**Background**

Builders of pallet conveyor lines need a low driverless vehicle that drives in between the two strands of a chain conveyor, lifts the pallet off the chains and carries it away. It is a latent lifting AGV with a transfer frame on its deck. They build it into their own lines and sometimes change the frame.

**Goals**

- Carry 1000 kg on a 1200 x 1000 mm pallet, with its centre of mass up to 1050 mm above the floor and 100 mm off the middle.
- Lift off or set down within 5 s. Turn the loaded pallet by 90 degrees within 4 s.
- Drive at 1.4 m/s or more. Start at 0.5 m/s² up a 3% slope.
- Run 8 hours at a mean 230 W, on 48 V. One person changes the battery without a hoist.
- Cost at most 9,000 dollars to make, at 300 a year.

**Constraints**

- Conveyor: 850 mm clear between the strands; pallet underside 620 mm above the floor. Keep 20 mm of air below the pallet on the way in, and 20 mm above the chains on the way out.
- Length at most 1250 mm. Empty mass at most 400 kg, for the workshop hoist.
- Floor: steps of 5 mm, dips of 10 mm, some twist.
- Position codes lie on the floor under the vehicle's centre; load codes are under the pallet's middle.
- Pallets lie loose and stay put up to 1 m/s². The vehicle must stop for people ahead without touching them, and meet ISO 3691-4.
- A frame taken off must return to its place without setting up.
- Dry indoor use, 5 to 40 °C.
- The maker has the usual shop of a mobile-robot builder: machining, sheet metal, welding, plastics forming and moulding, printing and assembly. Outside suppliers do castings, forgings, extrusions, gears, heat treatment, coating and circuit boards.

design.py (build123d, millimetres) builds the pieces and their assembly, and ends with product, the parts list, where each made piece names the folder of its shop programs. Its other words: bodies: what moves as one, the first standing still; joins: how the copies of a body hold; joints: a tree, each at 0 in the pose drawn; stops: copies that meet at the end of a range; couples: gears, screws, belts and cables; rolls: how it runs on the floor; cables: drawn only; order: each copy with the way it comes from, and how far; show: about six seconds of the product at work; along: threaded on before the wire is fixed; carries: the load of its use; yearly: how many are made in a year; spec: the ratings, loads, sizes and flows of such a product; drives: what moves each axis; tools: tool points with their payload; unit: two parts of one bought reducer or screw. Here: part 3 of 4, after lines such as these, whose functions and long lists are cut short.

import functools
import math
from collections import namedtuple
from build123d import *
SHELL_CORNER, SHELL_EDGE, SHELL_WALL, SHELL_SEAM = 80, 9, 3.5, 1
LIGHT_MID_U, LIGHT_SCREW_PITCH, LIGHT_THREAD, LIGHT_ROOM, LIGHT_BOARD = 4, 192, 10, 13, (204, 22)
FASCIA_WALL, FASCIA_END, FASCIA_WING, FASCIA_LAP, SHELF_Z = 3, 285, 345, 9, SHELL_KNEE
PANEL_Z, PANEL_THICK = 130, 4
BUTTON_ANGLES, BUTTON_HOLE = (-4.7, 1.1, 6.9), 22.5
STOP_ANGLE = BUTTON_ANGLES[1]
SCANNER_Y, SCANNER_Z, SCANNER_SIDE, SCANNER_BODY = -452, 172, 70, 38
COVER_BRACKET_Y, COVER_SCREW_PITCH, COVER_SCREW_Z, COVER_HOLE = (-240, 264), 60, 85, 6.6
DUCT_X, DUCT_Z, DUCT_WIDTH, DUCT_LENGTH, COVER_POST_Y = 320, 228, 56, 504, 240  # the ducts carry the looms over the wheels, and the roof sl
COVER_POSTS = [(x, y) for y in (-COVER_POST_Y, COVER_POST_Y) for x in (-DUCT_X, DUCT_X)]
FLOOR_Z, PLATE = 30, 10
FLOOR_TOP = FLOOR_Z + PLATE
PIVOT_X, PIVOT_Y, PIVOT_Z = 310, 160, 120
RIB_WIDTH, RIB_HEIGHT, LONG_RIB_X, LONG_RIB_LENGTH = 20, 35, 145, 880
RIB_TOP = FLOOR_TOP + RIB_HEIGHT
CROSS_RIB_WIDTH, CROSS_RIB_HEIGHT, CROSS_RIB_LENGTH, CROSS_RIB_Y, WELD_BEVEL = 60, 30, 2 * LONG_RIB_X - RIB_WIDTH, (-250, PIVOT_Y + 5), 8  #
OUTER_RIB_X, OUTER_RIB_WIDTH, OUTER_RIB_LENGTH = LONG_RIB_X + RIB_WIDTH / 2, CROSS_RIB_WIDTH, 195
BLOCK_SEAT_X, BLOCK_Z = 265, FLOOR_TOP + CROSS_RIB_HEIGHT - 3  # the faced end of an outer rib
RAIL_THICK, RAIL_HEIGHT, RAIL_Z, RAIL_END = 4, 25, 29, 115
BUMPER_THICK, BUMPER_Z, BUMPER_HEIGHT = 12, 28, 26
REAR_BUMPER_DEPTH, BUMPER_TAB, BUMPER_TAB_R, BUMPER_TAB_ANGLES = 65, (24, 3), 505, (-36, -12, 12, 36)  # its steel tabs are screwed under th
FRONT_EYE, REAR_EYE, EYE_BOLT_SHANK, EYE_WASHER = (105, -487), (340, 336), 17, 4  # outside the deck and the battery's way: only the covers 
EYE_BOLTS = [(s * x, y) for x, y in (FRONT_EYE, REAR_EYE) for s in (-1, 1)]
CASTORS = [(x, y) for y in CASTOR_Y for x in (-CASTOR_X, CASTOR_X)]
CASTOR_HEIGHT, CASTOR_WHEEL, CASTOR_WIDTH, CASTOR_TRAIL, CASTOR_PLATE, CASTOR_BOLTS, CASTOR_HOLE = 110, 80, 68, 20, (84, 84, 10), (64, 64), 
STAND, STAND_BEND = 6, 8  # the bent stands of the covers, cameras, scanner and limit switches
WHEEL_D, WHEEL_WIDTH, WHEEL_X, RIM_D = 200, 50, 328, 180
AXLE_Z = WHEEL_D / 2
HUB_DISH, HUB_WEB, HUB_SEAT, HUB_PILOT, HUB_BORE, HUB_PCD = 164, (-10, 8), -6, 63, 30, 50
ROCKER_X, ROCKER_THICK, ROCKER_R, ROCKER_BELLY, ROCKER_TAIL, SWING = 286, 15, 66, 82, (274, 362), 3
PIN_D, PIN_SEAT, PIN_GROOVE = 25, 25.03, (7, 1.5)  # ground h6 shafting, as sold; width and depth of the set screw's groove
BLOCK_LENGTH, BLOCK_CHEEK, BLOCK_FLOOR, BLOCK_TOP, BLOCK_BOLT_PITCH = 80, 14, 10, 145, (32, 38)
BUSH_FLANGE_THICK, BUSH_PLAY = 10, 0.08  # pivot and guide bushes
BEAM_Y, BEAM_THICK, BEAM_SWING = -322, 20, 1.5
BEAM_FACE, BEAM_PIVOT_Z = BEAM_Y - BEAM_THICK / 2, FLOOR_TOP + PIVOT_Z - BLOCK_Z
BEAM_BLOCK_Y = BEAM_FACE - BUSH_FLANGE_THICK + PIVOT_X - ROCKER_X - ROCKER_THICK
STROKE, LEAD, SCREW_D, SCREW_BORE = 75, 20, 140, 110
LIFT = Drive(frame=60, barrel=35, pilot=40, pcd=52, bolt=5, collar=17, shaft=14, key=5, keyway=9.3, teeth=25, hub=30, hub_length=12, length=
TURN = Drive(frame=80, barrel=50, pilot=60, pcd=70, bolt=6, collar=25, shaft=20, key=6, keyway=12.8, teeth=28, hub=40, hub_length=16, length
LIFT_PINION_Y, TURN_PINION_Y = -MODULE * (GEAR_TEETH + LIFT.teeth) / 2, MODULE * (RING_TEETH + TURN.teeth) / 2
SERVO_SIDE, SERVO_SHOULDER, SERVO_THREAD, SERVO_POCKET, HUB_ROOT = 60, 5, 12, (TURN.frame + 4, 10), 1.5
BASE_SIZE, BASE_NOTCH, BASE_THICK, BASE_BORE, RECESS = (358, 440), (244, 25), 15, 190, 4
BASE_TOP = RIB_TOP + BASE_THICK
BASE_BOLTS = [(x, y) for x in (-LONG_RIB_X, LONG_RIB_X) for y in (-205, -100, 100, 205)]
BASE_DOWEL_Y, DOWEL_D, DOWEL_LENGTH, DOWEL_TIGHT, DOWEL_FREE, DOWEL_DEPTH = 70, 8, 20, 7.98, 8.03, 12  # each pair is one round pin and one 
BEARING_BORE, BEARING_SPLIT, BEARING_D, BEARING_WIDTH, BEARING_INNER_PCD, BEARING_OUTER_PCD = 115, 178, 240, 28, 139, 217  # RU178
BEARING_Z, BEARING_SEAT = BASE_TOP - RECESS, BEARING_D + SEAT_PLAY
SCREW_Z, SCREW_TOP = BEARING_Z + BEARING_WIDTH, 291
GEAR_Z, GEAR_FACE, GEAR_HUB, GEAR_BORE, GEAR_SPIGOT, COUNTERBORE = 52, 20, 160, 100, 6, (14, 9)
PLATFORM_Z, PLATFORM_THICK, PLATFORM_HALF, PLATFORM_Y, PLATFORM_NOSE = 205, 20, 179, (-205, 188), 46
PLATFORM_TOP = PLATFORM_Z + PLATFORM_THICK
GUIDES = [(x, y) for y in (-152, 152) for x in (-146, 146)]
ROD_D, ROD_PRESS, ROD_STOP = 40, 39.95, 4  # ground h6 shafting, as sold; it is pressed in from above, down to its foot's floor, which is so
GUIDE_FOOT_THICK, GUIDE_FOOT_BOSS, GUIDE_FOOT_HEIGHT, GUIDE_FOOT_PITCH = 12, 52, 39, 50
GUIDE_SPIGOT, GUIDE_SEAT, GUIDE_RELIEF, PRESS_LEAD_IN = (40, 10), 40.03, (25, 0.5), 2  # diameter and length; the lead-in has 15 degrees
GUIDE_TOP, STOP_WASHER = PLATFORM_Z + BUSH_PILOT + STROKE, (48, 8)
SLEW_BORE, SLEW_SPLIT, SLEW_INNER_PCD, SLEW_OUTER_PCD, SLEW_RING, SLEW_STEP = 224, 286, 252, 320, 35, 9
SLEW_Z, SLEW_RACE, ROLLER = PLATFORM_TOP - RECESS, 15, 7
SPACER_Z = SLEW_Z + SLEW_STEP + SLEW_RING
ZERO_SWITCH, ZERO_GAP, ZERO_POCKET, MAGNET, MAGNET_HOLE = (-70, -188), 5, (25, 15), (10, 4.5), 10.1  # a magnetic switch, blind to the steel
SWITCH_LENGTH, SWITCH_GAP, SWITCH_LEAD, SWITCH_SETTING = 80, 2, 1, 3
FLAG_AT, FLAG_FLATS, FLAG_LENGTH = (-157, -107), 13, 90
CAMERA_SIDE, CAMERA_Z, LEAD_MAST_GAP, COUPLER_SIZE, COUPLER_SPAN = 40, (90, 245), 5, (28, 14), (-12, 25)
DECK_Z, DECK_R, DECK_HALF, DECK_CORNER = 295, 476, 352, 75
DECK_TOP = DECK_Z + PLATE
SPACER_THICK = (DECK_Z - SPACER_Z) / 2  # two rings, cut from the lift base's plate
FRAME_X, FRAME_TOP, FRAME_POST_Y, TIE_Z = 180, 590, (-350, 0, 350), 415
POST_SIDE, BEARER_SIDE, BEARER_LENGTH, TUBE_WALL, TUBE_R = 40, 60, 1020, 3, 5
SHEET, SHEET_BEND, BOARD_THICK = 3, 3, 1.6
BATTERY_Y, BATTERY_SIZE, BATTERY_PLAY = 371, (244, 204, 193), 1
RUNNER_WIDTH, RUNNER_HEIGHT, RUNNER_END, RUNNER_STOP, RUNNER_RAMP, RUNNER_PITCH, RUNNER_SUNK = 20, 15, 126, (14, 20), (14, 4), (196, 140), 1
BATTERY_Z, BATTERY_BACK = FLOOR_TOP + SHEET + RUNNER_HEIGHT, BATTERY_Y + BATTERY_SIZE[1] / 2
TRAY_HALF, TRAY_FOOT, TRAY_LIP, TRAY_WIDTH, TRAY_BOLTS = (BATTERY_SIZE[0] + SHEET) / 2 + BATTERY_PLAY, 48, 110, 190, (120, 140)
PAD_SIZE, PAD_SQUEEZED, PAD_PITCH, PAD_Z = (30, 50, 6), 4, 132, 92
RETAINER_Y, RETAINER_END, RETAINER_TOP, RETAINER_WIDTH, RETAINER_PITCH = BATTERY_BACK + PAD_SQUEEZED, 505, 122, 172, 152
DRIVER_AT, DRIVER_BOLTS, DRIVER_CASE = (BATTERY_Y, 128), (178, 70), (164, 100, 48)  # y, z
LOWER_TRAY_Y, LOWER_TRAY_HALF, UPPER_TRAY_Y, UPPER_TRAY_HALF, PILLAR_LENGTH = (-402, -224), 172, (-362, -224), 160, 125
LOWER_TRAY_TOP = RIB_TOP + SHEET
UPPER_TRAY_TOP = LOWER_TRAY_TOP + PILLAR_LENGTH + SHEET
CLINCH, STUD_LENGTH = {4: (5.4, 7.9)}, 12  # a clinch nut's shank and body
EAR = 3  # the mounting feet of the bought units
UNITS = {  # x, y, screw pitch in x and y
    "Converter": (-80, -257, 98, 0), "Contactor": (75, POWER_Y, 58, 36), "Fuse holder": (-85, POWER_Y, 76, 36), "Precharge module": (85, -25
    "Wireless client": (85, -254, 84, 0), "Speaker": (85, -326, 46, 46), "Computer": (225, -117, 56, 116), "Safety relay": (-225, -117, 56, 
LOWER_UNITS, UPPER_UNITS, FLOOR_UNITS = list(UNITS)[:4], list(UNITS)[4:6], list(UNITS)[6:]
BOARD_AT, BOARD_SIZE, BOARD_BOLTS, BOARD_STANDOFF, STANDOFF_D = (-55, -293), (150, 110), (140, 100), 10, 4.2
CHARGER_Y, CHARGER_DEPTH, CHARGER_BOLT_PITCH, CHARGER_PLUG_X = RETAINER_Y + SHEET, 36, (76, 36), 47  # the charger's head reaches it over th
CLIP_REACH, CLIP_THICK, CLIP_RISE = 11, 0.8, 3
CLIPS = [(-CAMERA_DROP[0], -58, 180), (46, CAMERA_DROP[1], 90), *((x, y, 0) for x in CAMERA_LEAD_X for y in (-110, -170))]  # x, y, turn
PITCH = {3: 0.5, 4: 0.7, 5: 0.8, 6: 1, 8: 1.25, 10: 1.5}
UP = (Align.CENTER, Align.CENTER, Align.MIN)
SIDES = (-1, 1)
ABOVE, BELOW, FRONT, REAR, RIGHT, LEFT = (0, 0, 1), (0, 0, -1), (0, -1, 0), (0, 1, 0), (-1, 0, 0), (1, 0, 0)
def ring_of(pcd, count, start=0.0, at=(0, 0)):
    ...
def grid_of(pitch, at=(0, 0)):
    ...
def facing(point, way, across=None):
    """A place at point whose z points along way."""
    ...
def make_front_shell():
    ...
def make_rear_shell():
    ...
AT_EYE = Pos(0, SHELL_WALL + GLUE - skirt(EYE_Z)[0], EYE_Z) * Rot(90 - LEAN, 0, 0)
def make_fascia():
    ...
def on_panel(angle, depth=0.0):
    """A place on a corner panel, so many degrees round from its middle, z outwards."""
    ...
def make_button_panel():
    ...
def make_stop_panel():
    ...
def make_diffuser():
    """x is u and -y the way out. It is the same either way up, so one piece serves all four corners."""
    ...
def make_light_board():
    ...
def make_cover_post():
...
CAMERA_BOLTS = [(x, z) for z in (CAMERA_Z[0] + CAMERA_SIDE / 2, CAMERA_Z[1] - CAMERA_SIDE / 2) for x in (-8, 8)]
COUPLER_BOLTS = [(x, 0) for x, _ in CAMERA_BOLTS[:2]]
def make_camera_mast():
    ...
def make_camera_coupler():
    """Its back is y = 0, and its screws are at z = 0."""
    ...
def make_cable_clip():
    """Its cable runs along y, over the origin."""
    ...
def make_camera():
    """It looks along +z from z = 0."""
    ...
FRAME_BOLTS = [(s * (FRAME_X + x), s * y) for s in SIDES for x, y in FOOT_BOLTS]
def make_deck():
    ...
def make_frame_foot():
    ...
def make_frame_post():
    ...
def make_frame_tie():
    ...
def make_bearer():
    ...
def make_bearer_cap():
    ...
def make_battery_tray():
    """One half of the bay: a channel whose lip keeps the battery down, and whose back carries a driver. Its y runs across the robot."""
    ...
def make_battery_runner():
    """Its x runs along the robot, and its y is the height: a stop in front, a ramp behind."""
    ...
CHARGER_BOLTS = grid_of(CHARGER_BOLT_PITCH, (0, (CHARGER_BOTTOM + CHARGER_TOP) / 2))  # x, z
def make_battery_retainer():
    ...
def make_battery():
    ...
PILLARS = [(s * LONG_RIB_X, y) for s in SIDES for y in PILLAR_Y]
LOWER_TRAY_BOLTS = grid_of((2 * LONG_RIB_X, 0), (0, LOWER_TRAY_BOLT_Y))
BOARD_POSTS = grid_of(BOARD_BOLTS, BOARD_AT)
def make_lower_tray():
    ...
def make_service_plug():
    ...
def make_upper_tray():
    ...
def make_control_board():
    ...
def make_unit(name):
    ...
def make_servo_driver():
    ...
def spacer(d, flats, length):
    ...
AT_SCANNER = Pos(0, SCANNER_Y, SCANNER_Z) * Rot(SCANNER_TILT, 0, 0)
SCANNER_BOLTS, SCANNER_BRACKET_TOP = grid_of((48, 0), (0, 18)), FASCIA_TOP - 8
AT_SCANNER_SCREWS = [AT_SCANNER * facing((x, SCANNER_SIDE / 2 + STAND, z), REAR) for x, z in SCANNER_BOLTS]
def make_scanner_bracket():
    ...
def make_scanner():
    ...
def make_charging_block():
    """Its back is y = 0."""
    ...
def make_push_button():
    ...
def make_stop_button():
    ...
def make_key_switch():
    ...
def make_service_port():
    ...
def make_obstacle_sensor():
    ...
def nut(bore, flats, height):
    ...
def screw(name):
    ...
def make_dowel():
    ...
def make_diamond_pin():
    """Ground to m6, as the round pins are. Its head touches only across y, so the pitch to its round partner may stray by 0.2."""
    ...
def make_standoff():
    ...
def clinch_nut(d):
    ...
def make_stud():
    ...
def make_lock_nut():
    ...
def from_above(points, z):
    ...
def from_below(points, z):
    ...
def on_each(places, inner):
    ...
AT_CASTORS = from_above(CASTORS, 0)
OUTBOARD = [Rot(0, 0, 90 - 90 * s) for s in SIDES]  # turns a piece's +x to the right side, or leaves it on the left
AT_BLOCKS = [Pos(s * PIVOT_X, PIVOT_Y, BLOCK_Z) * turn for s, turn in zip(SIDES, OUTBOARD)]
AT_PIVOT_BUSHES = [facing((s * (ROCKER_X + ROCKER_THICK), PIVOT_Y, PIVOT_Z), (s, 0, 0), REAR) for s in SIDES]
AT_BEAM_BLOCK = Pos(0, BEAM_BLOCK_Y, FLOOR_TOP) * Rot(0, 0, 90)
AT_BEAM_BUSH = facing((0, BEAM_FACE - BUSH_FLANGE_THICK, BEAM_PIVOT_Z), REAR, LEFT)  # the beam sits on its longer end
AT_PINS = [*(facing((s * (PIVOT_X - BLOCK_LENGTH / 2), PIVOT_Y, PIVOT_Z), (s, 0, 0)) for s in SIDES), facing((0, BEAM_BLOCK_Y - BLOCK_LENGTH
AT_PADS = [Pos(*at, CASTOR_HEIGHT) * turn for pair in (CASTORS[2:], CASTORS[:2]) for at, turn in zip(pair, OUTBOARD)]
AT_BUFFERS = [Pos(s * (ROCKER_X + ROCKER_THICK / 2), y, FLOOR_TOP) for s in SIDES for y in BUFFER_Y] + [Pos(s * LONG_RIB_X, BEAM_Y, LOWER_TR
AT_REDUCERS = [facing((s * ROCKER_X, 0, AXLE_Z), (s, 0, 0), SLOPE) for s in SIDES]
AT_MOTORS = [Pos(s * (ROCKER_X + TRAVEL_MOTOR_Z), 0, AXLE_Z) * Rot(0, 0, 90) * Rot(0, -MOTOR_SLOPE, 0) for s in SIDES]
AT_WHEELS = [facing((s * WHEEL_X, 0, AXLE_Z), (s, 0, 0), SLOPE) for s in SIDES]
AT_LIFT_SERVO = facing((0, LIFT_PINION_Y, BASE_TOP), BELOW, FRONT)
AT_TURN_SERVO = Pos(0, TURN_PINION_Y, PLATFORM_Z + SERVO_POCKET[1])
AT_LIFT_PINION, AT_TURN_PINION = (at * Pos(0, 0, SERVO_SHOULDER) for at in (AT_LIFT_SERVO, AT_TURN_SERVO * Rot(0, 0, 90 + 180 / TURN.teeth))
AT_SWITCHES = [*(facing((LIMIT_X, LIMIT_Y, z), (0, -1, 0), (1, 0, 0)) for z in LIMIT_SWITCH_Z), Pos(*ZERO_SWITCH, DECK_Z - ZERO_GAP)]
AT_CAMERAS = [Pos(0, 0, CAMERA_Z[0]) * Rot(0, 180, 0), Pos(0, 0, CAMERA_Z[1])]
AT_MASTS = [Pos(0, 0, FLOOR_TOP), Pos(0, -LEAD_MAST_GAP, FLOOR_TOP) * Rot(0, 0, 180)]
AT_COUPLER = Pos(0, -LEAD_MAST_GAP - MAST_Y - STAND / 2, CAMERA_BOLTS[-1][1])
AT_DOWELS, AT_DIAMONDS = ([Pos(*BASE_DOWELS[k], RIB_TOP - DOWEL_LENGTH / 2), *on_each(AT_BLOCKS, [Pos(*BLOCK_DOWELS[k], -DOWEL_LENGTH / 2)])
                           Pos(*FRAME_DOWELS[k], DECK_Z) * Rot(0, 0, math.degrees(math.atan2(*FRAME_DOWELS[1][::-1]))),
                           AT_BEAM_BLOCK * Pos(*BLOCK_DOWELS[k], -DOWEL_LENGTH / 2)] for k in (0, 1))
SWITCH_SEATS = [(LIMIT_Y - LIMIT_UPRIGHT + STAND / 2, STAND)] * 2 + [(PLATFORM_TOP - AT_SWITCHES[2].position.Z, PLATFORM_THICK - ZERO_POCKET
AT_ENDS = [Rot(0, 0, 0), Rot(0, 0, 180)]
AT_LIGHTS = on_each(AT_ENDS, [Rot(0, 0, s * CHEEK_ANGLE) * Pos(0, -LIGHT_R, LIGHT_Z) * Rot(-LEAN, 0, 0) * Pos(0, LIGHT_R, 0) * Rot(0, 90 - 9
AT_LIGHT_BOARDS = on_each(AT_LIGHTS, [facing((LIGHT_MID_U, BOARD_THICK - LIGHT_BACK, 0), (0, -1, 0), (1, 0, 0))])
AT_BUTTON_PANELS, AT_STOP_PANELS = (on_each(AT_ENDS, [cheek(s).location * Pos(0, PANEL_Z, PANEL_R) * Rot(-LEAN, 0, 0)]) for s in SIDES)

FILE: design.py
AT_CONTROLS = on_each(AT_BUTTON_PANELS, [on_panel(-a) for a in BUTTON_ANGLES]) + on_each(AT_STOP_PANELS, [on_panel(STOP_ANGLE)])
AT_COVER_BRACKETS = [Pos(0, y, FLOOR_TOP) * Rot(0, 0, -90 * s) for y in COVER_BRACKET_Y for s in SIDES]
AT_BATTERY, AT_CHARGER = Pos(0, BATTERY_Y, BATTERY_Z), Pos(0, CHARGER_Y, FLOOR_TOP)
AT_DRIVERS = [facing((s * (TRAY_HALF + SHEET / 2), *DRIVER_AT), (s, 0, 0), (0, s, 0)) for s in SIDES]
UNIT_LEVELS = ((LOWER_UNITS, LOWER_TRAY_TOP), (UPPER_UNITS, UPPER_TRAY_TOP), (FLOOR_UNITS, FLOOR_TOP))
AT_UNITS = {name: Pos(*UNITS[name][:2], z) for names, z in UNIT_LEVELS for name in names}
BOARD_Z = UPPER_TRAY_TOP - SHEET + BOARD_STANDOFF
BEARER_Z, BEARER_END = FRAME_TOP - BEARER_SIDE / 2, BEARER_LENGTH / 2 - TUBE_WALL
AT_STUDS = on_each(AT_DRIVERS, from_above(grid_of(DRIVER_BOLTS), -SHEET))
LOWER_UNIT_BOLTS, UPPER_UNIT_BOLTS = unit_bolts(*LOWER_UNITS), unit_bolts(*UPPER_UNITS)

# Screws by name: their standard and size, and where each one stands. All that go into metal are set with medium threadlocker
SCREWS = {
    "Castor screw": ("ISO4762 M8x20", on_each(AT_CASTORS, from_above(grid_of(CASTOR_BOLTS), TAIL_Z))),
    "Floor screw": ("ISO10642 M8x25", from_below(COVER_POSTS, FLOOR_Z)),
    "Block screw": ("ISO10642 M8x25", on_each(AT_BLOCKS, from_above(BLOCK_BOLTS, BLOCK_FLOOR))),
    "Beam block screw": ("ISO10642 M8x20", from_above(BEAM_BLOCK_BOLTS, FLOOR_TOP + BLOCK_FLOOR)),
    "Pin screw": ("ISO4026 M6x12", on_each([*AT_BLOCKS, AT_BEAM_BLOCK], [Pos(SET_SCREW_X, 0, PIVOT_Z - BLOCK_Z + PIN_D / 2 - PIN_GROOVE[1] + 12)])),
    "Bushing screw": ("ISO4762 M6x25", on_each(AT_PIVOT_BUSHES, from_above(PIVOT_BUSH_BOLTS, BUSH_FLANGE_THICK)) + from_below(PLATFORM_BUSH_BOLTS, PLATFORM_Z - BUSH_FLANGE_THICK)
                      + on_each([AT_BEAM_BUSH], from_below(PIVOT_BUSH_BOLTS, 0))),
    "Reducer screw": ("ISO4762 M8x25", on_each(AT_REDUCERS, from_above(REDUCER_BOLTS, ROCKER_THICK))),
    "Wheel screw": ("ISO4762 M6x25", on_each(AT_WHEELS, from_above(HUB_BOLTS, HUB_WEB[1]))),
    "Base screw": ("ISO4762 M10x30", from_above(BASE_BOLTS, BASE_TOP)),
    "Bearing screw": ("ISO4762 M8x30", from_above(BEARING_OUTER_BOLTS, SCREW_Z - COUNTERBORE[1])),
    "Gear screw": ("ISO4762 M8x65", from_below(BEARING_INNER_BOLTS, GEAR_Z + COUNTERBORE[1])),
    "Lift motor screw": ("ISO10642 M5x25", from_below(LIFT_SERVO_BOLTS, RIB_TOP)),
    "Turn motor screw": ("ISO4762 M6x20", from_above(TURN_SERVO_BOLTS, PLATFORM_TOP)),
    "Pinion screw": ("ISO7380 M5x16", [AT_LIFT_PINION * Pos(0, 0, LIFT.length + LIFT.washer[2])]),
    "Turn pinion screw": ("ISO7380 M6x16", [AT_TURN_PINION * Pos(0, 0, TURN.length + TURN.washer[2])]),
    "Guide foot screw": ("ISO4762 M8x25", from_above(BASE_FOOT_BOLTS, BASE_TOP + GUIDE_FOOT_THICK)),
    "Guide rod screw": ("ISO10642 M8x30", from_below(GUIDES, BASE_TOP - GUIDE_SPIGOT[1])),
    "Guide top screw": ("ISO10642 M8x25", from_above(GUIDES, GUIDE_TOP + STOP_WASHER[1])),
    "Nut screw": ("ISO4762 M8x30", from_above(NUT_BOLTS, SLEW_Z)),
    "Slewing screw": ("ISO4762 M8x45", from_above(SLEW_INNER_BOLTS, SLEW_Z + SLEW_RING + RECESS - COUNTERBORE[1])),
    "Deck screw": ("ISO10642 M10x60", from_above(SLEW_OUTER_BOLTS, DECK_TOP)),
    "Frame screw": ("ISO4762 M10x20", from_above(FRAME_BOLTS, DECK_TOP + PLATE)),
    "Stand screw": ("ISO10642 M5x16", from_above(STAND_BOLTS, FLOOR_TOP + STAND) + from_above(LIMIT_BOLTS, BASE_TOP + STAND)),
    "Charger screw": ("ISO7380 M4x10", [AT_CHARGER * facing((x, -SHEET, z), FRONT) for x, z in CHARGER_BOLTS]),
    "Mast screw": ("ISO10642 M4x16", from_above(MAST_FLOOR_BOLTS, FLOOR_TOP + STAND)),
    "Sensor screw": ("ISO7380 M4x12", [facing((x, MAST_Y + STAND / 2, z), REAR) for x, z in CAMERA_BOLTS] + AT_SCANNER_SCREWS
                     + [AT_COUPLER * facing((x, STAND, z), REAR) for x, z in COUPLER_BOLTS]),
    "Guard screw": ("ISO7380 M4x10", on_each(AT_GUARD_TAPS, [Pos(0, 0, SHEET)])),
    "Clip screw": ("ISO7380 M4x8", from_above(CLIP_BOLTS, FLOOR_TOP + CLIP_THICK)),
    "Tray screw": ("ISO7380 M6x12", from_above(FLOOR_TAPS[6], FLOOR_TOP + SHEET) + from_above(LOWER_TRAY_BOLTS, LOWER_TRAY_TOP) + from_above(PILLARS, UPPER_TRAY_TOP)),
    "Runner screw": ("ISO10642 M5x25", from_above(RUNNER_BOLTS, BATTERY_Z - RUNNER_SUNK)),
    "Bumper screw": ("ISO10642 M4x12", from_below(BUMPER_BOLTS, BUMPER_TAB_Z)),
    "Unit screw": ("ISO7380 M4x8", [at for names, z in UNIT_LEVELS for at in from_above(unit_bolts(*names), z + EAR)]),
    "Board screw": ("ISO7380 M3x8", from_above(BOARD_POSTS, BOARD_Z + BOARD_THICK) + on_each(AT_LIGHT_BOARDS, from_below(grid_of((LIGHT_SCREW_PITCH, 0)), 0))),
    "Duct screw": ("ISO7380 M5x12", from_above(COVER_POSTS, DUCT_Z + SHEET)),
    "Cover screw": ("ISO7380 M5x10", on_each(AT_COVER_BRACKETS, on_each(COVER_BRACKET_TAPS, [Pos(0, 0, SHELL_WALL)]))),
}


def placed(places, piece):
    return [place * piece for place in places]


def screws(name):
    return placed(SCREWS[name][1], screw(SCREWS[name][0]))


if __name__ == "__main__":
    assembly = Compound(children=[
        Pos(0, 0, FLOOR_Z) * make_floor(),  # Floor-1
        *placed(from_above(grid_of((2 * LONG_RIB_X, 0)), FLOOR_TOP), make_long_rib()),  # Long rib
        *placed([Pos(0, y, FLOOR_TOP) for y in CROSS_RIB_Y], make_cross_rib()),  # Cross rib
        *placed([Pos(s * OUTER_RIB_X, PIVOT_Y, FLOOR_TOP) * turn for s, turn in zip(SIDES, OUTBOARD)], make_outer_rib()),  # Outer rib
        *placed(on_each(AT_ENDS, [Pos(0, 0, RAIL_Z)]), make_bumper_rail()),  # Bumper rail
        Pos(0, 0, BUMPER_Z) * make_safety_edge(),  # Safety edge-1
        AT_ENDS[1] * Pos(0, 0, BUMPER_Z) * make_rear_bumper(),  # Rear bumper-1
        *placed(from_above(EYE_BOLTS, FLOOR_TOP + EYE_WASHER), make_lifting_eye()),  # Lifting eye
        *placed(from_above(EYE_BOLTS, FLOOR_TOP), tube(25, 10.5, EYE_WASHER)),  # Eye washer
        Pos(0, LIFT_PINION_Y, FLOOR_TOP) * Rot(180, 0, 0) * make_service_plug(),  # Service plug-1
        facing((0, BEAM_FACE, 0), REAR, RIGHT) * make_castor_beam(),  # Castor beam-1
        *placed(AT_CASTORS, make_castor_plate()),  # Castor plate
        *placed(AT_CASTORS, make_castor_fork()),  # Castor fork
        *placed(on_each(AT_CASTORS, [facing((0, CASTOR_TRAIL, CASTOR_WHEEL / 2), (1, 0, 0))]), make_castor_wheels()),  # Castor wheels
        *placed(AT_BUFFERS, make_buffer()),  # Buffer
        *placed([*AT_BLOCKS, AT_BEAM_BLOCK], make_pivot_block()),  # Pivot block
        *placed(AT_PINS, make_pivot_pin()),  # Pivot pin
        *placed([facing((x, 0, 0), LEFT, REAR) for x in (-ROCKER_X - ROCKER_THICK, ROCKER_X)], make_rocker()),  # Rocker
        *placed(AT_PADS, make_castor_pad()),  # Castor pad
        *placed([*AT_PIVOT_BUSHES, AT_BEAM_BUSH], make_pivot_bush()),  # Pivot bush
        *placed(AT_REDUCERS, make_travel_gearmotor()),  # Travel gearmotor
        *placed(AT_MOTORS, make_travel_motor()),  # Travel motor
        *placed(AT_REDUCERS, make_travel_output()),  # Travel output
        *placed(AT_WHEELS, make_wheel_hub()),  # Wheel hub
        *placed(AT_WHEELS, make_tyre()),  # Tyre
        Pos(0, 0, RIB_TOP) * make_lift_base(),  # Lift base-1
        Pos(0, 0, BEARING_Z) * make_main_bearing_outer(),  # Main bearing outer ring-1
        Pos(0, 0, BEARING_Z) * make_main_bearing_inner(),  # Main bearing inner ring-1
        Pos(0, 0, GEAR_Z) * make_lift_gear(),  # Lift gear-1
        Pos(0, 0, SCREW_Z) * make_ball_screw(),  # Ball screw-1
        Pos(0, 0, PLATFORM_Z) * make_ball_nut(),  # Ball nut-1
        AT_LIFT_SERVO * make_lift_gearmotor(),  # Lift gearmotor-1
        AT_LIFT_SERVO * servo_output(LIFT),  # Lift output-1
        AT_LIFT_PINION * make_pinion(),  # Pinion-1
        AT_LIFT_PINION * Pos(0, 0, LIFT.length) * tube(*LIFT.washer),  # Pinion washer-1
        AT_TURN_SERVO * make_turn_gearmotor(),  # Turn gearmotor-1
        AT_TURN_PINION * Pos(0, 0, -SERVO_SHOULDER) * servo_output(TURN),  # Turn output-1
        AT_TURN_PINION * make_turn_pinion(),  # Turn pinion-1
        AT_TURN_PINION * Pos(0, 0, TURN.length) * tube(*TURN.washer),  # Turn washer-1
        *placed(from_above(GUIDES, BASE_TOP + ROD_STOP), make_guide_rod()),  # Guide rod
        *placed(from_above(GUIDES, BASE_TOP), make_guide_foot()),  # Guide foot
        *placed(from_above(GUIDES, PLATFORM_Z), make_guide_bush()),  # Guide bush
        *placed(from_above(GUIDES, GUIDE_TOP), make_stop_washer()),  # Stop washer
        Pos(*FLAG_AT, PLATFORM_Z) * Rot(180, 0, 0) * spacer(8, FLAG_FLATS, FLAG_LENGTH),  # Limit flag-1
        Pos(0, 0, PLATFORM_Z) * make_platform(),  # Platform-1
        make_pinion_guard(),  # Pinion guard-1
        Pos(0, 0, SLEW_Z) * make_slewing_inner(),  # Slewing inner ring-1
        Pos(0, 0, SLEW_Z + SLEW_STEP) * make_slewing_outer(),  # Slewing toothed ring-1
        Pos(LIMIT_X, 0, BASE_TOP) * make_limit_bracket(),  # Limit bracket-1
        *placed(AT_SWITCHES[:2], make_proximity_switch()),  # Proximity switch
        AT_SWITCHES[2] * make_proximity_switch(),  # Zero switch-1
        Pos(*ZERO_SWITCH, DECK_Z) * make_zero_magnet(),  # Zero magnet-1
        *placed([at * Pos(0, 0, z) for at, (face, thick) in zip(AT_SWITCHES, SWITCH_SEATS) for z in (face, face - thick - 6)] + [AT_EYE * Pos(0, 0, -FASCIA_WALL - 6.11)], nut(12, 18, 6)),  # Sensor nut
        *placed(AT_MASTS, make_camera_mast()),  # Camera mast
        AT_COUPLER * make_camera_coupler(),  # Camera coupler-1
        *placed(AT_CAMERAS, make_camera()),  # Camera
        *placed([Pos(x, y, FLOOR_TOP) * Rot(0, 0, turn) for x, y, turn in CLIPS], make_cable_clip()),  # Cable clip
        *placed([Pos(0, 0, SPACER_Z + k * SPACER_THICK) for k in (0, 1)], make_deck_spacer()),  # Deck spacer
        Pos(0, 0, DECK_Z) * make_deck(),  # Deck-1
        *placed(AT_DOWELS, make_dowel()),  # Dowel
        *placed(AT_DIAMONDS, make_diamond_pin()),  # Diamond pin
        *placed([Pos(s * FRAME_X, 0, DECK_TOP) * Rot(0, 0, 90 - 90 * s) for s in SIDES], make_frame_foot()),  # Frame foot
        *placed([Pos(s * FRAME_X, y, DECK_TOP + PLATE) * Rot(0, 0, 90 - 90 * s) for s in SIDES for y in FRAME_POST_Y], make_frame_post()),  # Frame post
        *placed([facing((POST_SIDE / 2 - FRAME_X, y, TIE_Z), (1, 0, 0), (0, 0, 1)) for y in FRAME_POST_Y[::2]], make_frame_tie()),  # Frame tie
        *placed([facing((s * FRAME_X, -BEARER_END, BEARER_Z), (0, 1, 0), (0, 0, 1)) for s in SIDES], make_bearer()),  # Bearer
        *placed([facing((s * FRAME_X, e * BEARER_END, BEARER_Z), (0, e, 0), (1, 0, 0)) for e in SIDES for s in SIDES], make_bearer_cap()),  # Bearer cap
        *placed([Pos(0, BATTERY_Y, FLOOR_TOP) * Rot(0, 0, -90 * s) for s in SIDES], make_battery_tray()),  # Battery tray
        AT_BATTERY * make_battery(),  # Battery-1
        *placed([facing(((s * RUNNER_PITCH[0] - RUNNER_WIDTH) / 2, BATTERY_Y, FLOOR_TOP + SHEET), LEFT, REAR) for s in SIDES], make_battery_runner()),  # Battery runner
        Pos(0, 0, FLOOR_TOP) * make_battery_retainer(),  # Battery retainer-1

        *placed([facing((s * PAD_PITCH / 2, RETAINER_Y, PAD_Z), FRONT, LEFT) for s in SIDES], Box(*PAD_SIZE, align=UP)),  # Battery pad
        *placed(AT_DRIVERS, make_servo_driver()),  # Servo driver
        *placed(AT_STUDS, make_stud()),  # Driver stud
        *placed(on_each(AT_STUDS, [Pos(0, 0, SHEET + EAR)]), make_lock_nut()),  # Driver nut
        AT_CHARGER * make_charging_block(),  # Charging block-1
        Pos(0, 0, RIB_TOP) * make_lower_tray(),  # Lower tray-1
        *placed(from_above(PILLARS, LOWER_TRAY_TOP), spacer(6, 10, PILLAR_LENGTH)),  # Pillar
        Pos(0, 0, UPPER_TRAY_TOP - SHEET) * make_upper_tray(),  # Upper tray-1
        *placed(from_below(LOWER_UNIT_BOLTS, RIB_TOP) + from_below(UPPER_UNIT_BOLTS, UPPER_TRAY_TOP - SHEET), clinch_nut(4)),  # Unit nut
        AT_UNITS["Computer"] * make_unit("Computer"),  # Computer-1
        AT_UNITS["Converter"] * make_unit("Converter"),  # Converter-1
        AT_UNITS["Contactor"] * make_unit("Contactor"),  # Contactor-1
        AT_UNITS["Fuse holder"] * make_unit("Fuse holder"),  # Fuse holder-1
        AT_UNITS["Precharge module"] * make_unit("Precharge module"),  # Precharge module-1
        AT_UNITS["Safety relay"] * make_unit("Safety relay"),  # Safety relay-1
        AT_UNITS["Wireless client"] * make_unit("Wireless client"),  # Wireless client-1
        AT_UNITS["Speaker"] * make_unit("Speaker"),  # Speaker-1
        *placed(from_above(BOARD_POSTS, UPPER_TRAY_TOP - SHEET), make_standoff()),  # Standoff
        Pos(*BOARD_AT, BOARD_Z) * make_control_board(),  # Control board-1
        Pos(0, 0, FLOOR_TOP) * make_scanner_bracket(),  # Scanner bracket-1
        AT_SCANNER * make_scanner(),  # Scanner-1
        *placed(from_above(COVER_POSTS, FLOOR_TOP), make_cover_post()),  # Cover post
        *placed([Pos(s * DUCT_X, 0, DUCT_Z) * Rot(0, 0, 90) for s in SIDES], make_cable_duct()),  # Cable duct
        *placed(AT_COVER_BRACKETS, make_cover_bracket()),  # Cover bracket
        make_front_shell(),  # Front shell-1
        make_rear_shell(),  # Rear shell-1
        make_fascia(),  # Fascia-1
        *placed(AT_BUTTON_PANELS, make_button_panel()),  # Button panel
        *placed(AT_STOP_PANELS, make_stop_panel()),  # Stop panel
        *placed([AT_CONTROLS[k] for k in (0, 2, 5)], make_push_button()),  # Push button
        AT_CONTROLS[1] * make_push_button(),  # Red button-1
        AT_CONTROLS[4] * make_key_switch(),  # Main switch-1
        AT_CONTROLS[3] * make_service_port(),  # Service port-1
        *placed(AT_CONTROLS[6:], make_stop_button()),  # Emergency stop
        *placed(on_each(AT_CONTROLS, [Pos(0, 0, -PANEL_THICK - 4.23)]), nut(22, 26, 4)),  # Panel nut
        AT_EYE * make_obstacle_sensor(),  # Obstacle sensor-1
        *placed(AT_LIGHTS, make_diffuser()),  # Diffuser
        *placed(AT_LIGHT_BOARDS, make_light_board()),  # Light board
        *screws("Castor screw"),  # Castor screw
        *screws("Floor screw"),  # Floor screw
        *screws("Block screw"),  # Block screw
        *screws("Beam block screw"),  # Beam block screw
        *screws("Pin screw"),  # Pin screw
        *screws("Bushing screw"),  # Bushing screw
        *screws("Reducer screw"),  # Reducer screw
        *screws("Wheel screw"),  # Wheel screw
        *screws("Base screw"),  # Base screw
        *screws("Bearing screw"),  # Bearing screw
        *screws("Gear screw"),  # Gear screw
        *screws("Lift motor screw"),  # Lift motor screw
        *screws("Turn motor screw"),  # Turn motor screw
        *screws("Pinion screw"),  # Pinion screw
        *screws("Turn pinion screw"),  # Turn pinion screw
        *screws("Guide foot screw"),  # Guide foot screw
        *screws("Guide rod screw"),  # Guide rod screw
        *screws("Guide top screw"),  # Guide top screw
        *screws("Nut screw"),  # Nut screw
        *screws("Slewing screw"),  # Slewing screw
        *screws("Deck screw"),  # Deck screw
        *screws("Frame screw"),  # Frame screw
        *screws("Stand screw"),  # Stand screw
        *screws("Charger screw"),  # Charger screw
        *screws("Guard screw"),  # Guard screw
        *screws("Clip screw"),  # Clip screw
        *screws("Mast screw"),  # Mast screw
        *screws("Sensor screw"),  # Sensor screw
        *screws("Tray screw"),  # Tray screw
        *screws("Runner screw"),  # Runner screw
        *screws("Bumper screw"),  # Bumper screw
        *screws("Unit screw"),  # Unit screw
        *screws("Board screw"),  # Board screw
        *screws("Duct screw"),  # Duct screw
        *screws("Cover screw"),  # Cover screw
    ])


# ======== Product
def each(name, first, last=None):
    """Copies of a piece: 1 to first, or first to last."""
    return [f"{name}-{k}" for k in (range(1, first + 1) if last is None else range(first, last + 1))]


def every(name):
    return each(name, len(SCREWS[name][1]))


def share(name, count, k):
    """The k-th set of count copies."""
    return each(name, count * k + 1, count * (k + 1))


def made(name, material, finish):
    return {name: {"folder": name.lower().replace(" ", "_"), "material": material, "finish": finish}}


def bought(name, what, finish, grams, threads=(), material=None):
    return {name: {"bought": what, "finish": finish, "grams": grams, **({"threads": list(threads)} if threads else {}), **({"material": material} if material else {})}}


def female(d, points, z0, z1, pitch=None):
    return [{"male": False, "d": d, "pitch": pitch or PITCH[d], "from": [x, y, z0], "to": [x, y, z1]} for x, y in points]


def male(d, pitch, z0, z1):
    return [{"male": True, "d": d, "pitch": pitch, "from": [0, 0, z0], "to": [0, 0, z1]}]


def spacer_threads(d, length):
    return male(d, PITCH[d], 0, -2 * d) + female(d, [(0, 0)], length, length - 14)


def reducer_threads(drive):
    return female(drive.bolt, ring_of(drive.pcd, 4, 45), 0, -SERVO_THREAD)


def shaft_thread(drive):
    return female(drive.bolt, [(0, 0)], shaft_tip(drive), shaft_tip(drive) - 16)


def from_back(points, y, way=-1):
    return [{"male": False, "d": 4, "pitch": PITCH[4], "from": [x, y, z], "to": [x, y + 8 * way, z]} for x, z in points]


def put(copies, way=None, travel=None):
    return {"put": [copies] if isinstance(copies, str) else list(copies), **({"from": list(way), "travel": travel} if way else {})}


def group(name, *steps):
    return {"group": name, "steps": list(steps)}


def way_of(place, sign=1):
    return [round(sign * v, 6) for v in Plane(place).z_dir]


HANDS = ("right", "left")
S235, S355, ALU, SHEET_ALU = "mild steel S235", "structural steel S355", "aluminium 6061-T6", "aluminium 5052-H32"
CHASSIS_PAINT, BLACK_PAINT, RED, BLACK, ZINC = "dark grey paint", "#1b1d24 paint", "#d8233c plastic", "#1b1d24 plastic", "zinc steel"
TRAVEL_MOTOR = ("servo gearmotor 48 V 750 W 3000 rpm with encoder and 3.2 N m brake with hand release and two-channel release switch, "
                "right-angle planetary reducer 20:1 with output flange on taper rollers")
LIFT_MOTOR, TURN_MOTOR = (f"servo gearmotor 48 V 400 W 3000 rpm with encoder and 1.5 N m brake, right-angle planetary reducer {size}"
                          for size in ("16:1, frame 60", "40:1, frame 80, 110 N m and 2500 N radial"))
CASTOR, BALL_SCREW = "twin-wheel swivel castor 80 mm, polyurethane, 600 kg at 6 km/h", "hollow ball screw 140 x 20 with four-point contact flange nut and wipers, 100 kN"
MAIN_BEARING, SLEWING = "sealed crossed roller bearing RU178, 135 kN", "sealed crossed roller slewing bearing 224 x 365, 150 kN, outer gear module 2.5, 144 teeth"
PANEL_THREAD, SWITCH_THREAD = male(22, 1, 0, -12), male(12, 1, 0, 4 - SWITCH_LENGTH)

pieces = {
    **made("Floor", S355, CHASSIS_PAINT), **made("Long rib", S355, CHASSIS_PAINT), **made("Cross rib", S355, CHASSIS_PAINT),
    **made("Outer rib", S355, CHASSIS_PAINT), **made("Bumper rail", S235, CHASSIS_PAINT), **made("Castor beam", S355, CHASSIS_PAINT),
    **made("Rocker", S355, CHASSIS_PAINT), **made("Castor pad", S355, CHASSIS_PAINT), **made("Pivot block", S355, "blackened steel"),
    **made("Pivot pin", "hardened shaft steel", "chrome"), **made("Buffer", "rubber NBR", "black rubber"),
    **made("Guide rod", "hardened shaft steel", "chrome"), **made("Guide foot", S355, "blackened steel"),
    **made("Wheel hub", ALU, "black anodised aluminium"), **made("Tyre", "rubber PU", "black rubber"),  # the tread is polyurethane of 92 Shore A, moulded onto the hub
    **made("Lift base", ALU, "aluminium"), **made("Platform", ALU, "aluminium"), **made("Deck spacer", ALU, "black anodised aluminium"),
    **made("Lift gear", "alloy steel 42CrMo4", "blackened steel"), **made("Pinion", "alloy steel 42CrMo4", "blackened steel"),
    **made("Turn pinion", "alloy steel 42CrMo4", "blackened steel"), **made("Stop washer", S355, ZINC), **made("Pinion guard", S235, ZINC),
    **made("Limit bracket", S235, ZINC), **made("Camera mast", S235, ZINC),
    **made("Deck", S355, BLACK_PAINT), **made("Frame foot", S355, BLACK_PAINT), **made("Frame post", S235, BLACK_PAINT),
    **made("Frame tie", S235, BLACK_PAINT), **made("Bearer", S235, BLACK_PAINT), **made("Bearer cap", S235, BLACK_PAINT),
    **made("Battery tray", S235, ZINC), **made("Battery retainer", S235, ZINC), **made("Battery runner", "acetal (POM)", "white plastic"), **made("Lower tray", SHEET_ALU, "aluminium"),
    **made("Upper tray", SHEET_ALU, "aluminium"), **made("Scanner bracket", S235, BLACK_PAINT), **made("Cover post", ALU, "aluminium"), **made("Cable duct", SHEET_ALU, "aluminium"),
    **made("Cover bracket", S235, ZINC), **made("Front shell", "ABS", RED), **made("Rear shell", "ABS", RED), **made("Fascia", "ABS", BLACK),
    **made("Button panel", "ABS", BLACK), **made("Stop panel", "ABS", BLACK), **made("Diffuser", "acrylic", "#eef0ff plastic"),
    **made("Control board", "FR4", "green"), **made("Light board", "FR4", "white"),
    **bought("Safety edge", "self-adhesive safety edge 26 x 12, with a lead at one end and 8k2 at the other", "black rubber", 350, material="rubber EPDM"),
    **bought("Rear bumper", f"safety bumper {BUMPER_HEIGHT} x {REAR_BUMPER_DEPTH} made to contour, skinned foam on a steel back with tabs, trips in 10 mm, 35 mm overtravel, 8k2",
             "black rubber", 900),
    **bought("Castor plate", CASTOR, ZINC, 850, female(8, grid_of(CASTOR_BOLTS), CASTOR_HEIGHT, CASTOR_UNDER)),
    **bought("Castor fork", CASTOR, ZINC, 620), **bought("Castor wheels", CASTOR, "#30343c plastic", 1100),
    **bought("Pivot bush", "oil-free flanged bush 25 x 35 x 52, bronze with graphite plugs", "bronze", 380),
    **bought("Guide bush", "oil-free square-flanged guide bush 40 x 50 x 80, steel lined with bronze and graphite", "steel", 620),
    **bought("Travel gearmotor", TRAVEL_MOTOR, "#2a2c30 paint", 3900, female(8, REDUCER_BOLTS, 0, -TRAVEL_FLANGE)), **bought("Travel motor", TRAVEL_MOTOR, "#2a2c30 paint", 3400),
    **bought("Travel output", TRAVEL_MOTOR, "steel", 1000, female(6, HUB_BOLTS, TRAVEL_OUTPUT, TRAVEL_OUTPUT - 14)),
    **bought("Main bearing outer ring", MAIN_BEARING, "steel", 4000), **bought("Main bearing inner ring", MAIN_BEARING, "steel", 2800),
    **bought("Ball screw", BALL_SCREW, "steel", 8700, female(8, BEARING_INNER_BOLTS, 0, SCREW_FLANGE)),
    **bought("Ball nut", BALL_SCREW, "steel", 5900, female(8, NUT_BOLTS, 0, -NUT_FLANGE)),
    **bought("Lift gearmotor", LIFT_MOTOR, "#2a2c30 paint", 3300, reducer_threads(LIFT)), **bought("Lift output", LIFT_MOTOR, "steel", 90, shaft_thread(LIFT)),
    **bought("Turn gearmotor", TURN_MOTOR, "#2a2c30 paint", 4800, reducer_threads(TURN)), **bought("Turn output", TURN_MOTOR, "steel", 200, shaft_thread(TURN)),
    **bought("Pinion washer", "DIN 440 washer M5", ZINC, 4), **bought("Turn washer", "shaft end washer 28 x 6.6 x 3", ZINC, 14), **bought("Eye washer", "DIN 7349 washer M10", ZINC, 13),
    **bought("Diamond pin", f"diamond locating pin {DOWEL_D} x {DOWEL_LENGTH}, hardened", "steel", 6),
    **bought("Slewing inner ring", SLEWING, "blackened steel", 6800),
    **bought("Slewing toothed ring", SLEWING, "blackened steel", 9900, female(10, SLEW_OUTER_BOLTS, SLEW_RING, 0)),
    **bought("Proximity switch", "inductive proximity switch M12, range 4 mm, 24 V PNP", "nickel", 35, SWITCH_THREAD),
    **bought("Zero switch", "magnetic proximity switch M12, 24 V PNP", "nickel", 35, SWITCH_THREAD),
    **bought("Zero magnet", f"flat pot magnet {MAGNET[0]} x {MAGNET[1]}, neodymium", "nickel", 3),
    **bought("Camera", "code-reading camera with ring light, 24 V 4 W", "#2a2c30 paint", 140, from_back([(x, -CAMERA_SIDE / 2) for x, _ in CAMERA_BOLTS[:2]], CAMERA_SIDE / 2)),
    **bought("Camera coupler", "twin M8 feed-through connector, socket to socket, keyed, for Ethernet with 24 V", BLACK, 45, from_back(COUPLER_BOLTS, 0)),
    **bought("Battery", "LiFePO4 battery pack 48 V 40 Ah, 120 A peak, with folding handle, BMS, fuse, protection and thermistors", "#23508c paint", 19000),
    **bought("Servo driver", "two-axis servo driver 48 V, 2 x 20 A, 60 A peak, CANopen, STO, encoder outputs, brake outputs with a release input and its own 48 V feed", "#2a2c30 paint", 1000),
    **bought("Charging block", "charging contact block 60 V 40 A, two poles, dead until docked", BLACK, 700, from_back(CHARGER_BOLTS, 0, 1)),
    **bought("Pillar", f"hexagon spacer M6 x {PILLAR_LENGTH}, male and female", ZINC, 80, spacer_threads(6, PILLAR_LENGTH)),
    **bought("Limit flag", f"steel hexagon spacer M8 x {FLAG_LENGTH}, male and female", ZINC, 100, spacer_threads(8, FLAG_LENGTH)),
    **bought("Cable clip", "one-hole saddle clip for 5 mm cable", ZINC, 2),
    **bought("Battery pad", "self-adhesive EPDM foam strip 30 x 6", "black rubber", 3, material="foam"),
    **bought("Service plug", "blind grommet 76 for 10 mm plate", "black rubber", 17, material="rubber EPDM"),
    **bought("Lifting eye", "DIN 580 eye bolt M10, 230 kg", ZINC, 110, male(10, PITCH[10], 0, -EYE_BOLT_SHANK)),
    **bought("Computer", "fanless navigation computer 24 V 25 W with five Ethernet ports", "#5a6068 paint", 900),
    **bought("Converter", "DC-DC converter 48 V to 24 V 200 W", "aluminium", 450),
    **bought("Contactor", "two-pole DC contactor 100 A, coil 24 V with suppressor, mirror contact", BLACK, 300),
    **bought("Precharge module", "precharge relay module 48 V, 22 ohm 50 W", "aluminium", 120),
    **bought("Fuse holder", "fuse holder with fuses 60 A, 10 A and 3 A and a return terminal, 58 V", BLACK, 110),
    **bought("Safety relay", "two-channel safety controller 24 V 6 W with two encoder inputs and timed relay outputs", "#e8c520 plastic", 550),
    **bought("Wireless client", "Wi-Fi client 24 V 4 W with built-in antenna", "#5a6068 paint", 180),
    **bought("Speaker", "voice alarm speaker 24 V 3 W", BLACK, 90),
    **bought("Scanner", "safety laser scanner 24 V 4 W, 270 degrees, with switched fields", "#4f9bd0 paint", 400, from_back(SCANNER_BOLTS, SCANNER_SIDE / 2)),
    **bought("Push button", "lit push button 22 mm, 24 V", "stainless steel", 30, PANEL_THREAD),
    **bought("Red button", "lit push button 22 mm, 24 V, red", "#ff4a3c plastic", 30, PANEL_THREAD),
    **bought("Main switch", "rotary switch 22 mm, 60 V 6 A", BLACK, 45, PANEL_THREAD),
    **bought("Service port", "RJ45 panel socket 22 mm", BLACK, 25, PANEL_THREAD),
    **bought("Emergency stop", "emergency stop button 22 mm, two break contacts", "#a3121c plastic", 50, PANEL_THREAD),
    **bought("Panel nut", "panel nut M22 x 1", "nickel", 6, female(22, [(0, 0)], 0, 4, 1)),
    **bought("Obstacle sensor", "time-of-flight obstacle sensor M12, 24 V", "nickel", 15, male(12, 1, 0, -12)),
    "Sensor nut": {"bought": "ISO4035 M12x1"}, "Dowel": {"bought": f"ISO2338 {DOWEL_D}x{DOWEL_LENGTH}"}, "Standoff": {"bought": f"STANDOFF M3x{BOARD_STANDOFF}"},
    "Unit nut": {"bought": "CLINCH M4"}, "Driver stud": {"bought": f"STUD M4x{STUD_LENGTH}"}, "Driver nut": {"bought": "ISO10511 M4"},
    **{name: {"bought": size} for name, (size, _) in SCREWS.items()},
}

FRAME = each("Frame foot", 2) + each("Frame post", 6) + each("Frame tie", 2) + each("Bearer", 2) + each("Bearer cap", 4)
bodies = {
    "chassis": ["Floor-1"],
    **{f"{hand} carrier": [*(f"{name}-{k + 1}" for name in ("Rocker", "Castor pad", "Pivot bush", "Travel gearmotor", "Travel motor")), f"Castor plate-{k + 3}",
                           *share("Bushing screw", 6, k), *share("Reducer screw", 8, k), *share("Castor screw", 4, k + 2)] for k, hand in enumerate(HANDS)},
    **{f"{hand} wheel": [f"Travel output-{k + 1}", f"Wheel hub-{k + 1}", f"Tyre-{k + 1}", *share("Wheel screw", 8, k)] for k, hand in enumerate(HANDS)},
    "castor beam": ["Castor beam-1", "Pivot bush-3", *each("Castor pad", 3, 4), *each("Castor plate", 2), *each("Bushing screw", 29, 34), *each("Castor screw", 8)],
    **{f"castor fork {k}": [f"Castor fork-{k}"] for k in (1, 2, 3, 4)},
    **{f"castor wheels {k}": [f"Castor wheels-{k}"] for k in (1, 2, 3, 4)},
    "screw": ["Ball screw-1", "Main bearing inner ring-1", "Lift gear-1", *every("Gear screw")],
    "lift pinion": ["Lift output-1", "Pinion-1", "Pinion washer-1", "Pinion screw-1"],
    "platform": ["Platform-1", "Ball nut-1", "Slewing inner ring-1", "Turn gearmotor-1", "Zero switch-1", "Limit flag-1", *each("Sensor nut", 5, 6), *each("Guide bush", 4),
                 *each("Bushing screw", 13, 28), *every("Nut screw"), *every("Slewing screw"), *every("Turn motor screw"), "Pinion guard-1", *every("Guard screw")],
    "turn pinion": ["Turn output-1", "Turn pinion-1", "Turn washer-1", "Turn pinion screw-1"],
    "deck": ["Deck-1", *each("Deck spacer", 2), "Slewing toothed ring-1", "Zero magnet-1", *every("Deck screw"), "Dowel-4", "Diamond pin-4", *FRAME, *every("Frame screw")],
}


def joint(name, kind, on, moves, at, axis=ABOVE, span=None):
    return {"name": name, "type": kind, "on": on, "moves": moves, "at": list(at), "axis": list(axis), **({"range": list(span)} if span else {})}


joints = [
    # the rockers and the beam swing only where the floor is uneven
    *(joint(f"{hand} suspension", "hinge", "chassis", f"{hand} carrier", (s * PIVOT_X, PIVOT_Y, PIVOT_Z), LEFT, (-SWING, SWING)) for hand, s in zip(HANDS, SIDES)),
    joint("front suspension", "hinge", "chassis", "castor beam", (0, BEAM_BLOCK_Y, BEAM_PIVOT_Z), REAR, (-BEAM_SWING, BEAM_SWING)),
    *(joint(f"{hand} wheel", "hinge", f"{hand} carrier", f"{hand} wheel", (s * WHEEL_X, 0, AXLE_Z), (1, 0, 0)) for hand, s in zip(HANDS, SIDES)),
    *(joint(f"castor swivel {k}", "hinge", on, f"castor fork {k}", (*at, CASTOR_UNDER - 8))
      for k, (at, on) in enumerate(zip(CASTORS, ("castor beam", "castor beam", *(f"{hand} carrier" for hand in HANDS))), 1)),
    *(joint(f"castor roll {k}", "hinge", f"castor fork {k}", f"castor wheels {k}", (x, y + CASTOR_TRAIL, CASTOR_WHEEL / 2), (1, 0, 0)) for k, (x, y) in enumerate(CASTORS, 1)),
    joint("lift", "slide", "chassis", "platform", (0, 0, PLATFORM_Z), span=(0, STROKE)),
    joint("screw", "hinge", "chassis", "screw", (0, 0, BEARING_Z + BEARING_WIDTH / 2)),
    joint("lift pinion", "hinge", "chassis", "lift pinion", (0, LIFT_PINION_Y, BASE_TOP)),
    joint("turntable", "hinge", "platform", "deck", (0, 0, SPACER_Z - SLEW_RING / 2)),
    joint("turn pinion", "hinge", "platform", "turn pinion", (0, TURN_PINION_Y, PLATFORM_Z + SERVO_POCKET[1])),
]

LOWER, UPPER = len(LOWER_UNIT_BOLTS), len(LOWER_UNIT_BOLTS + UPPER_UNIT_BOLTS)
UNIT_SCREWS, LOWER_NUTS, UPPER_NUTS = every("Unit screw"), each("Unit nut", LOWER), each("Unit nut", LOWER + 1, UPPER)

joins = [  # all welds are MAG, fillets but for the ribs' bevels; the covers' parts and the magnet are bonded with methacrylate; pads, edge and bumper bring their own adhesive
    *([rib, "Floor-1", "weld"] for rib in each("Long rib", 2) + each("Cross rib", 2) + each("Outer rib", 2) + each("Bumper rail", 2)),
    *([rib, f"Long rib-{k}", "weld"] for k in (1, 2) for rib in (f"Outer rib-{k}", *each("Cross rib", 2))),
    *([f"Castor pad-{k}", f"Rocker-{k}", "weld"] for k in (1, 2)), *([pad, "Castor beam-1", "weld"] for pad in each("Castor pad", 3, 4)),
    *([post, part, "weld"] for k in (0, 1) for post in share("Frame post", 3, k) for part in (f"Frame foot-{k + 1}", f"Bearer-{k + 1}")),
    *([f"Frame tie-{tie}", f"Frame post-{post}", "weld"] for tie, post in ((1, 1), (1, 4), (2, 3), (2, 6))),
    *([f"Bearer cap-{k + 1}", f"Bearer-{k % 2 + 1}", "weld"] for k in range(4)),
    *([f"{pin}-{k}", part, "press"] for n, pin in enumerate(("Dowel", "Diamond pin"), 1) for k, part in enumerate([f"Long rib-{n}", "Outer rib-1", "Outer rib-2", "Deck-1", "Floor-1"], 1)),
    *([f"Guide rod-{k}", f"Guide foot-{k}", "press"] for k in (1, 2, 3, 4)),
    # clinch parts: the sheet flows into their undercut, which is drawn as a plain shank
    *([part, sheet, "press"] for sheet, parts in (("Lower tray-1", LOWER_NUTS), ("Upper tray-1", UPPER_NUTS + each("Standoff", 4)),
                                                  *((f"Battery tray-{k + 1}", share("Driver stud", 4, k)) for k in (0, 1))) for part in parts),
    *([pad, "Battery retainer-1", "glue"] for pad in each("Battery pad", 2)),
    *([f"Tyre-{k}", f"Wheel hub-{k}", "overmould"] for k in (1, 2)),
    ["Safety edge-1", "Bumper rail-1", "glue"], ["Rear bumper-1", "Bumper rail-2", "glue"],
    *([f"Buffer-{k}", "Floor-1", "glue"] for k in (1, 2, 3, 4)), *([buffer, "Lower tray-1", "glue"] for buffer in each("Buffer", 5, 6)),
    ["Zero magnet-1", "Deck-1", "glue"], ["Fascia-1", "Front shell-1", "glue"],
    *([part, cover, "glue"] for k, cover in enumerate(("Front shell-1", "Rear shell-1")) for part in (f"Button panel-{k + 1}", f"Stop panel-{k + 1}", *share("Diffuser", 2, k))),
]

CONTROLS = ["Push button-1", "Red button-1", "Push button-2", "Service port-1", "Main switch-1", "Push button-3", "Emergency stop-1", "Emergency stop-2"]


def castor_steps(k):
    return [put([f"Castor {part}-{k + 1}" for part in ("plate", "fork", "wheels")], BELOW, 120), put(share("Castor screw", 4, k), ABOVE, 50)]


def beam_steps():
    return [group("castor beam", put("Castor beam-1"), put(each("Castor pad", 3, 4), BELOW, 30), put("Pivot bush-3", FRONT, 40), put(each("Bushing screw", 29, 34), FRONT, 60),
                  *castor_steps(0), *castor_steps(1)),
            put(each("Buffer", 5, 6), ABOVE, 50), put("@castor beam", ABOVE, 260), put("Pivot pin-3", REAR, 120), put("Pin screw-3", ABOVE, 30)]


def drive_steps(k):
    n, out, inboard = k + 1, (SIDES[k], 0, 0), (-SIDES[k], 0, 0)
    return [put(f"Pivot block-{n}", ABOVE, 30), put(share("Block screw", 4, k), ABOVE, 100),
            group(f"wheel {n}", put(f"Wheel hub-{n}"), {"put": [f"Tyre-{n}"], "in_place": "poured"}),
            group(f"drive {n}", put(f"Rocker-{n}"), put(f"Castor pad-{n}", BELOW, 30), put(f"Pivot bush-{n}", out, 30), put(share("Bushing screw", 6, k), out, 60), *castor_steps(k + 2),
                  put([f"Travel {part}-{n}" for part in ("gearmotor", "motor", "output")], inboard, 130), put(share("Reducer screw", 8, k), out, 60),
                  put(f"@wheel {n}", out, 70), put(share("Wheel screw", 8, k), out, 50)),
            put(f"@drive {n}", ABOVE, 260), put(f"Pivot pin-{n}", out, 120), put(f"Pin screw-{n}", ABOVE, 30)]


def servo_steps(name, way, *on_shaft):
    back = [-v for v in way]
    return [put([f"{name} gearmotor-1", f"{name} output-1"], back, 200), put(every(f"{name} motor screw"), way, 60), *(put(f"{part}-1", way, 60) for part in on_shaft)]


def light_steps(n):
    back = way_of(AT_LIGHT_BOARDS[n - 1], -1)
    return [group(f"light {n}", put(f"Diffuser-{n}"), put(f"Light board-{n}", back, 20), put(each("Board screw", 2 * n + 3, 2 * n + 4), back, 20)), put(f"@light {n}", back, 50)]


def cover_steps(k):
    name, controls = ("Front", "Rear")[k], [3 * k, 3 * k + 1, 3 * k + 2, 6 + k]
    steps = [put(f"{name} shell-1")]
    if name == "Front":
        steps += [put("Fascia-1", BELOW, 240), put("Obstacle sensor-1", way_of(AT_EYE), 90), put("Sensor nut-7", way_of(AT_EYE, -1), 75)]
    steps += [put(f"Button panel-{k + 1}", way_of(AT_BUTTON_PANELS[k], -1), 40), put(f"Stop panel-{k + 1}", way_of(AT_STOP_PANELS[k], -1), 40)]
    for c in controls:
        steps += [put(CONTROLS[c], way_of(AT_CONTROLS[c]), 60), put(f"Panel nut-{c + 1}", way_of(AT_CONTROLS[c], -1), 50)]
    steps += light_steps(2 * k + 1) + light_steps(2 * k + 2)
    return [group(f"{name.lower()} cover", *steps), put(f"@{name.lower()} cover", (FRONT, REAR)[k], 560),
            *(put(f"Cover screw-{n + 1}", way_of(SCREWS["Cover screw"][1][n]), 30) for n in range(4 * k, 4 * k + 4))]


order = [
    put("Floor-1"), put(each("Long rib", 2), ABOVE, 50), put(each("Cross rib", 2), ABOVE, 50), put(each("Outer rib", 2), ABOVE, 50), put(each("Bumper rail", 2), ABOVE, 60),
    # the welded chassis is machined in one set-up and coated here; gears and ball screw are greased as they go in
    put(each("Dowel", 3) + each("Diamond pin", 3) + ["Dowel-5", "Diamond pin-5"] + each("Eye washer", 4) + each("Buffer", 4), ABOVE, 50), put(each("Lifting eye", 4), ABOVE, 50),
    put(each("Cover post", 4), ABOVE, 70), put(every("Floor screw"), BELOW, 28), put(each("Cover bracket", 4), ABOVE, 60), put(each("Stand screw", 8), ABOVE, 70),
    put([f"{name}-1" for name in FLOOR_UNITS], ABOVE, 90), put(UNIT_SCREWS[UPPER:], ABOVE, 130),
    *drive_steps(0), *drive_steps(1), put(each("Cable duct", 2), ABOVE, 30), put(every("Duct screw"), ABOVE, 60),
    put("Camera mast-2", ABOVE, 30), put(each("Mast screw", 3, 4), ABOVE, 30), put("Camera coupler-1", FRONT, 20), put(each("Sensor screw", 7, 8), REAR, 20),
    put(each("Cable clip", len(CLIPS)), ABOVE, 40), put(every("Clip screw"), ABOVE, 40),
    group("scanner", put("Scanner bracket-1"), put("Scanner-1", FRONT, 40), put(each("Sensor screw", 5, 6), way_of(AT_SCANNER_SCREWS[0]), 20)),
    put("@scanner", ABOVE, 60), put(each("Stand screw", 9, 10), ABOVE, 40),
    put("Pivot block-3", ABOVE, 30), put(every("Beam block screw"), ABOVE, 100),
    group("lower electrics", put("Lower tray-1"), put(LOWER_NUTS, BELOW, 10), put([f"{name}-1" for name in LOWER_UNITS], ABOVE, 30), put(UNIT_SCREWS[:LOWER], ABOVE, 100)),
    put("@lower electrics", ABOVE, 220), put(each("Tray screw", 7, 8) + each("Pillar", 4), ABOVE, 90),
    *beam_steps(),
    *(group(f"guide {k}", put(f"Guide foot-{k}"), put(f"Guide rod-{k}", ABOVE, 40), put(f"Guide rod screw-{k}", BELOW, 40)) for k in (1, 2, 3, 4)),
    group("lift", put("Lift base-1"), put(["Main bearing outer ring-1", "Main bearing inner ring-1"], ABOVE, 30), put(every("Bearing screw"), ABOVE, 50),
          put(["Ball screw-1", "Ball nut-1"], ABOVE, 170), put("Lift gear-1", BELOW, 60), put(every("Gear screw"), BELOW, 90),
          *servo_steps("Lift", BELOW, "Pinion", "Pinion washer", "Pinion screw"), *(put(f"@guide {k}", ABOVE, 30) for k in (1, 2, 3, 4)), put(every("Guide foot screw"), ABOVE, 200)),
    put("@lift", ABOVE, 260), put(every("Base screw"), ABOVE, 200),
    put("Limit bracket-1", ABOVE, 200), put(each("Stand screw", 11, 12), ABOVE, 200),
    put(each("Proximity switch", 2), REAR, 40), put(["Sensor nut-2", "Sensor nut-4"], REAR, 60), put(["Sensor nut-1", "Sensor nut-3"], FRONT, 25),

    group("platform", put("Platform-1"), put(each("Guide bush", 4) + ["Limit flag-1"], BELOW, 30), put(each("Bushing screw", 13, 28), BELOW, 100),
          put(["Slewing inner ring-1", "Slewing toothed ring-1"], ABOVE, 30), put(every("Slewing screw"), ABOVE, 60), *servo_steps("Turn", ABOVE, "Turn pinion", "Turn washer", "Turn pinion screw"),
          put("Zero switch-1", ABOVE, 90), put("Sensor nut-5", ABOVE, 80), put("Sensor nut-6", BELOW, 30),
          put("Pinion guard-1", REAR, 100), *(put(f"Guard screw-{k + 1}", (s, 0, 0), 20) for k, s in enumerate(SIDES))),
    put("@platform", ABOVE, 220), put(every("Nut screw"), ABOVE, 90), put(each("Stop washer", 4), ABOVE, 20), put(every("Guide top screw"), ABOVE, 40),
    group("upper electrics", put("Upper tray-1"), put(each("Standoff", 4) + UPPER_NUTS, BELOW, 20), put(["Control board-1", *(f"{name}-1" for name in UPPER_UNITS)], ABOVE, 30),
          put(each("Board screw", 4) + UNIT_SCREWS[LOWER:UPPER], ABOVE, 50)),
    put("@upper electrics", ABOVE, 90), put(each("Tray screw", 9, 12), ABOVE, 80),
    *(group(f"bay {k + 1}", put(f"Battery tray-{k + 1}"), put(share("Driver stud", 4, k), (-s, 0, 0), 20), put(f"Servo driver-{k + 1}", (s, 0, 0), 50),
            put(share("Driver nut", 4, k), (s, 0, 0), 60)) for k, s in enumerate(SIDES)),
    put("@bay 1", ABOVE, 250), put("@bay 2", ABOVE, 250), put(each("Tray screw", 4), ABOVE, 220), put(each("Battery runner", 2), ABOVE, 220), put(every("Runner screw"), ABOVE, 220),
    put("Service plug-1", BELOW, 20), put("Safety edge-1", FRONT, 420), {"put": ["Rear bumper-1"], "path": [[0, 0, -2], [0, 420, 0]]}, put(every("Bumper screw"), BELOW, 20),
    *(put(ring, ABOVE, 30) for ring in each("Deck spacer", 2)),
    group("deck", put("Deck-1"), put("Zero magnet-1", BELOW, 20), put(["Dowel-4", "Diamond pin-4"], ABOVE, 30)),
    put("@deck", ABOVE, 30), put(every("Deck screw"), ABOVE, 80),
    group("frame", put(each("Frame foot", 2)), put(each("Frame post", 6), ABOVE, 30), put(each("Frame tie", 2), ABOVE, 160), put(each("Bearer", 2), ABOVE, 30),
          put(each("Bearer cap", 2), FRONT, 20), put(each("Bearer cap", 3, 4), REAR, 20)),
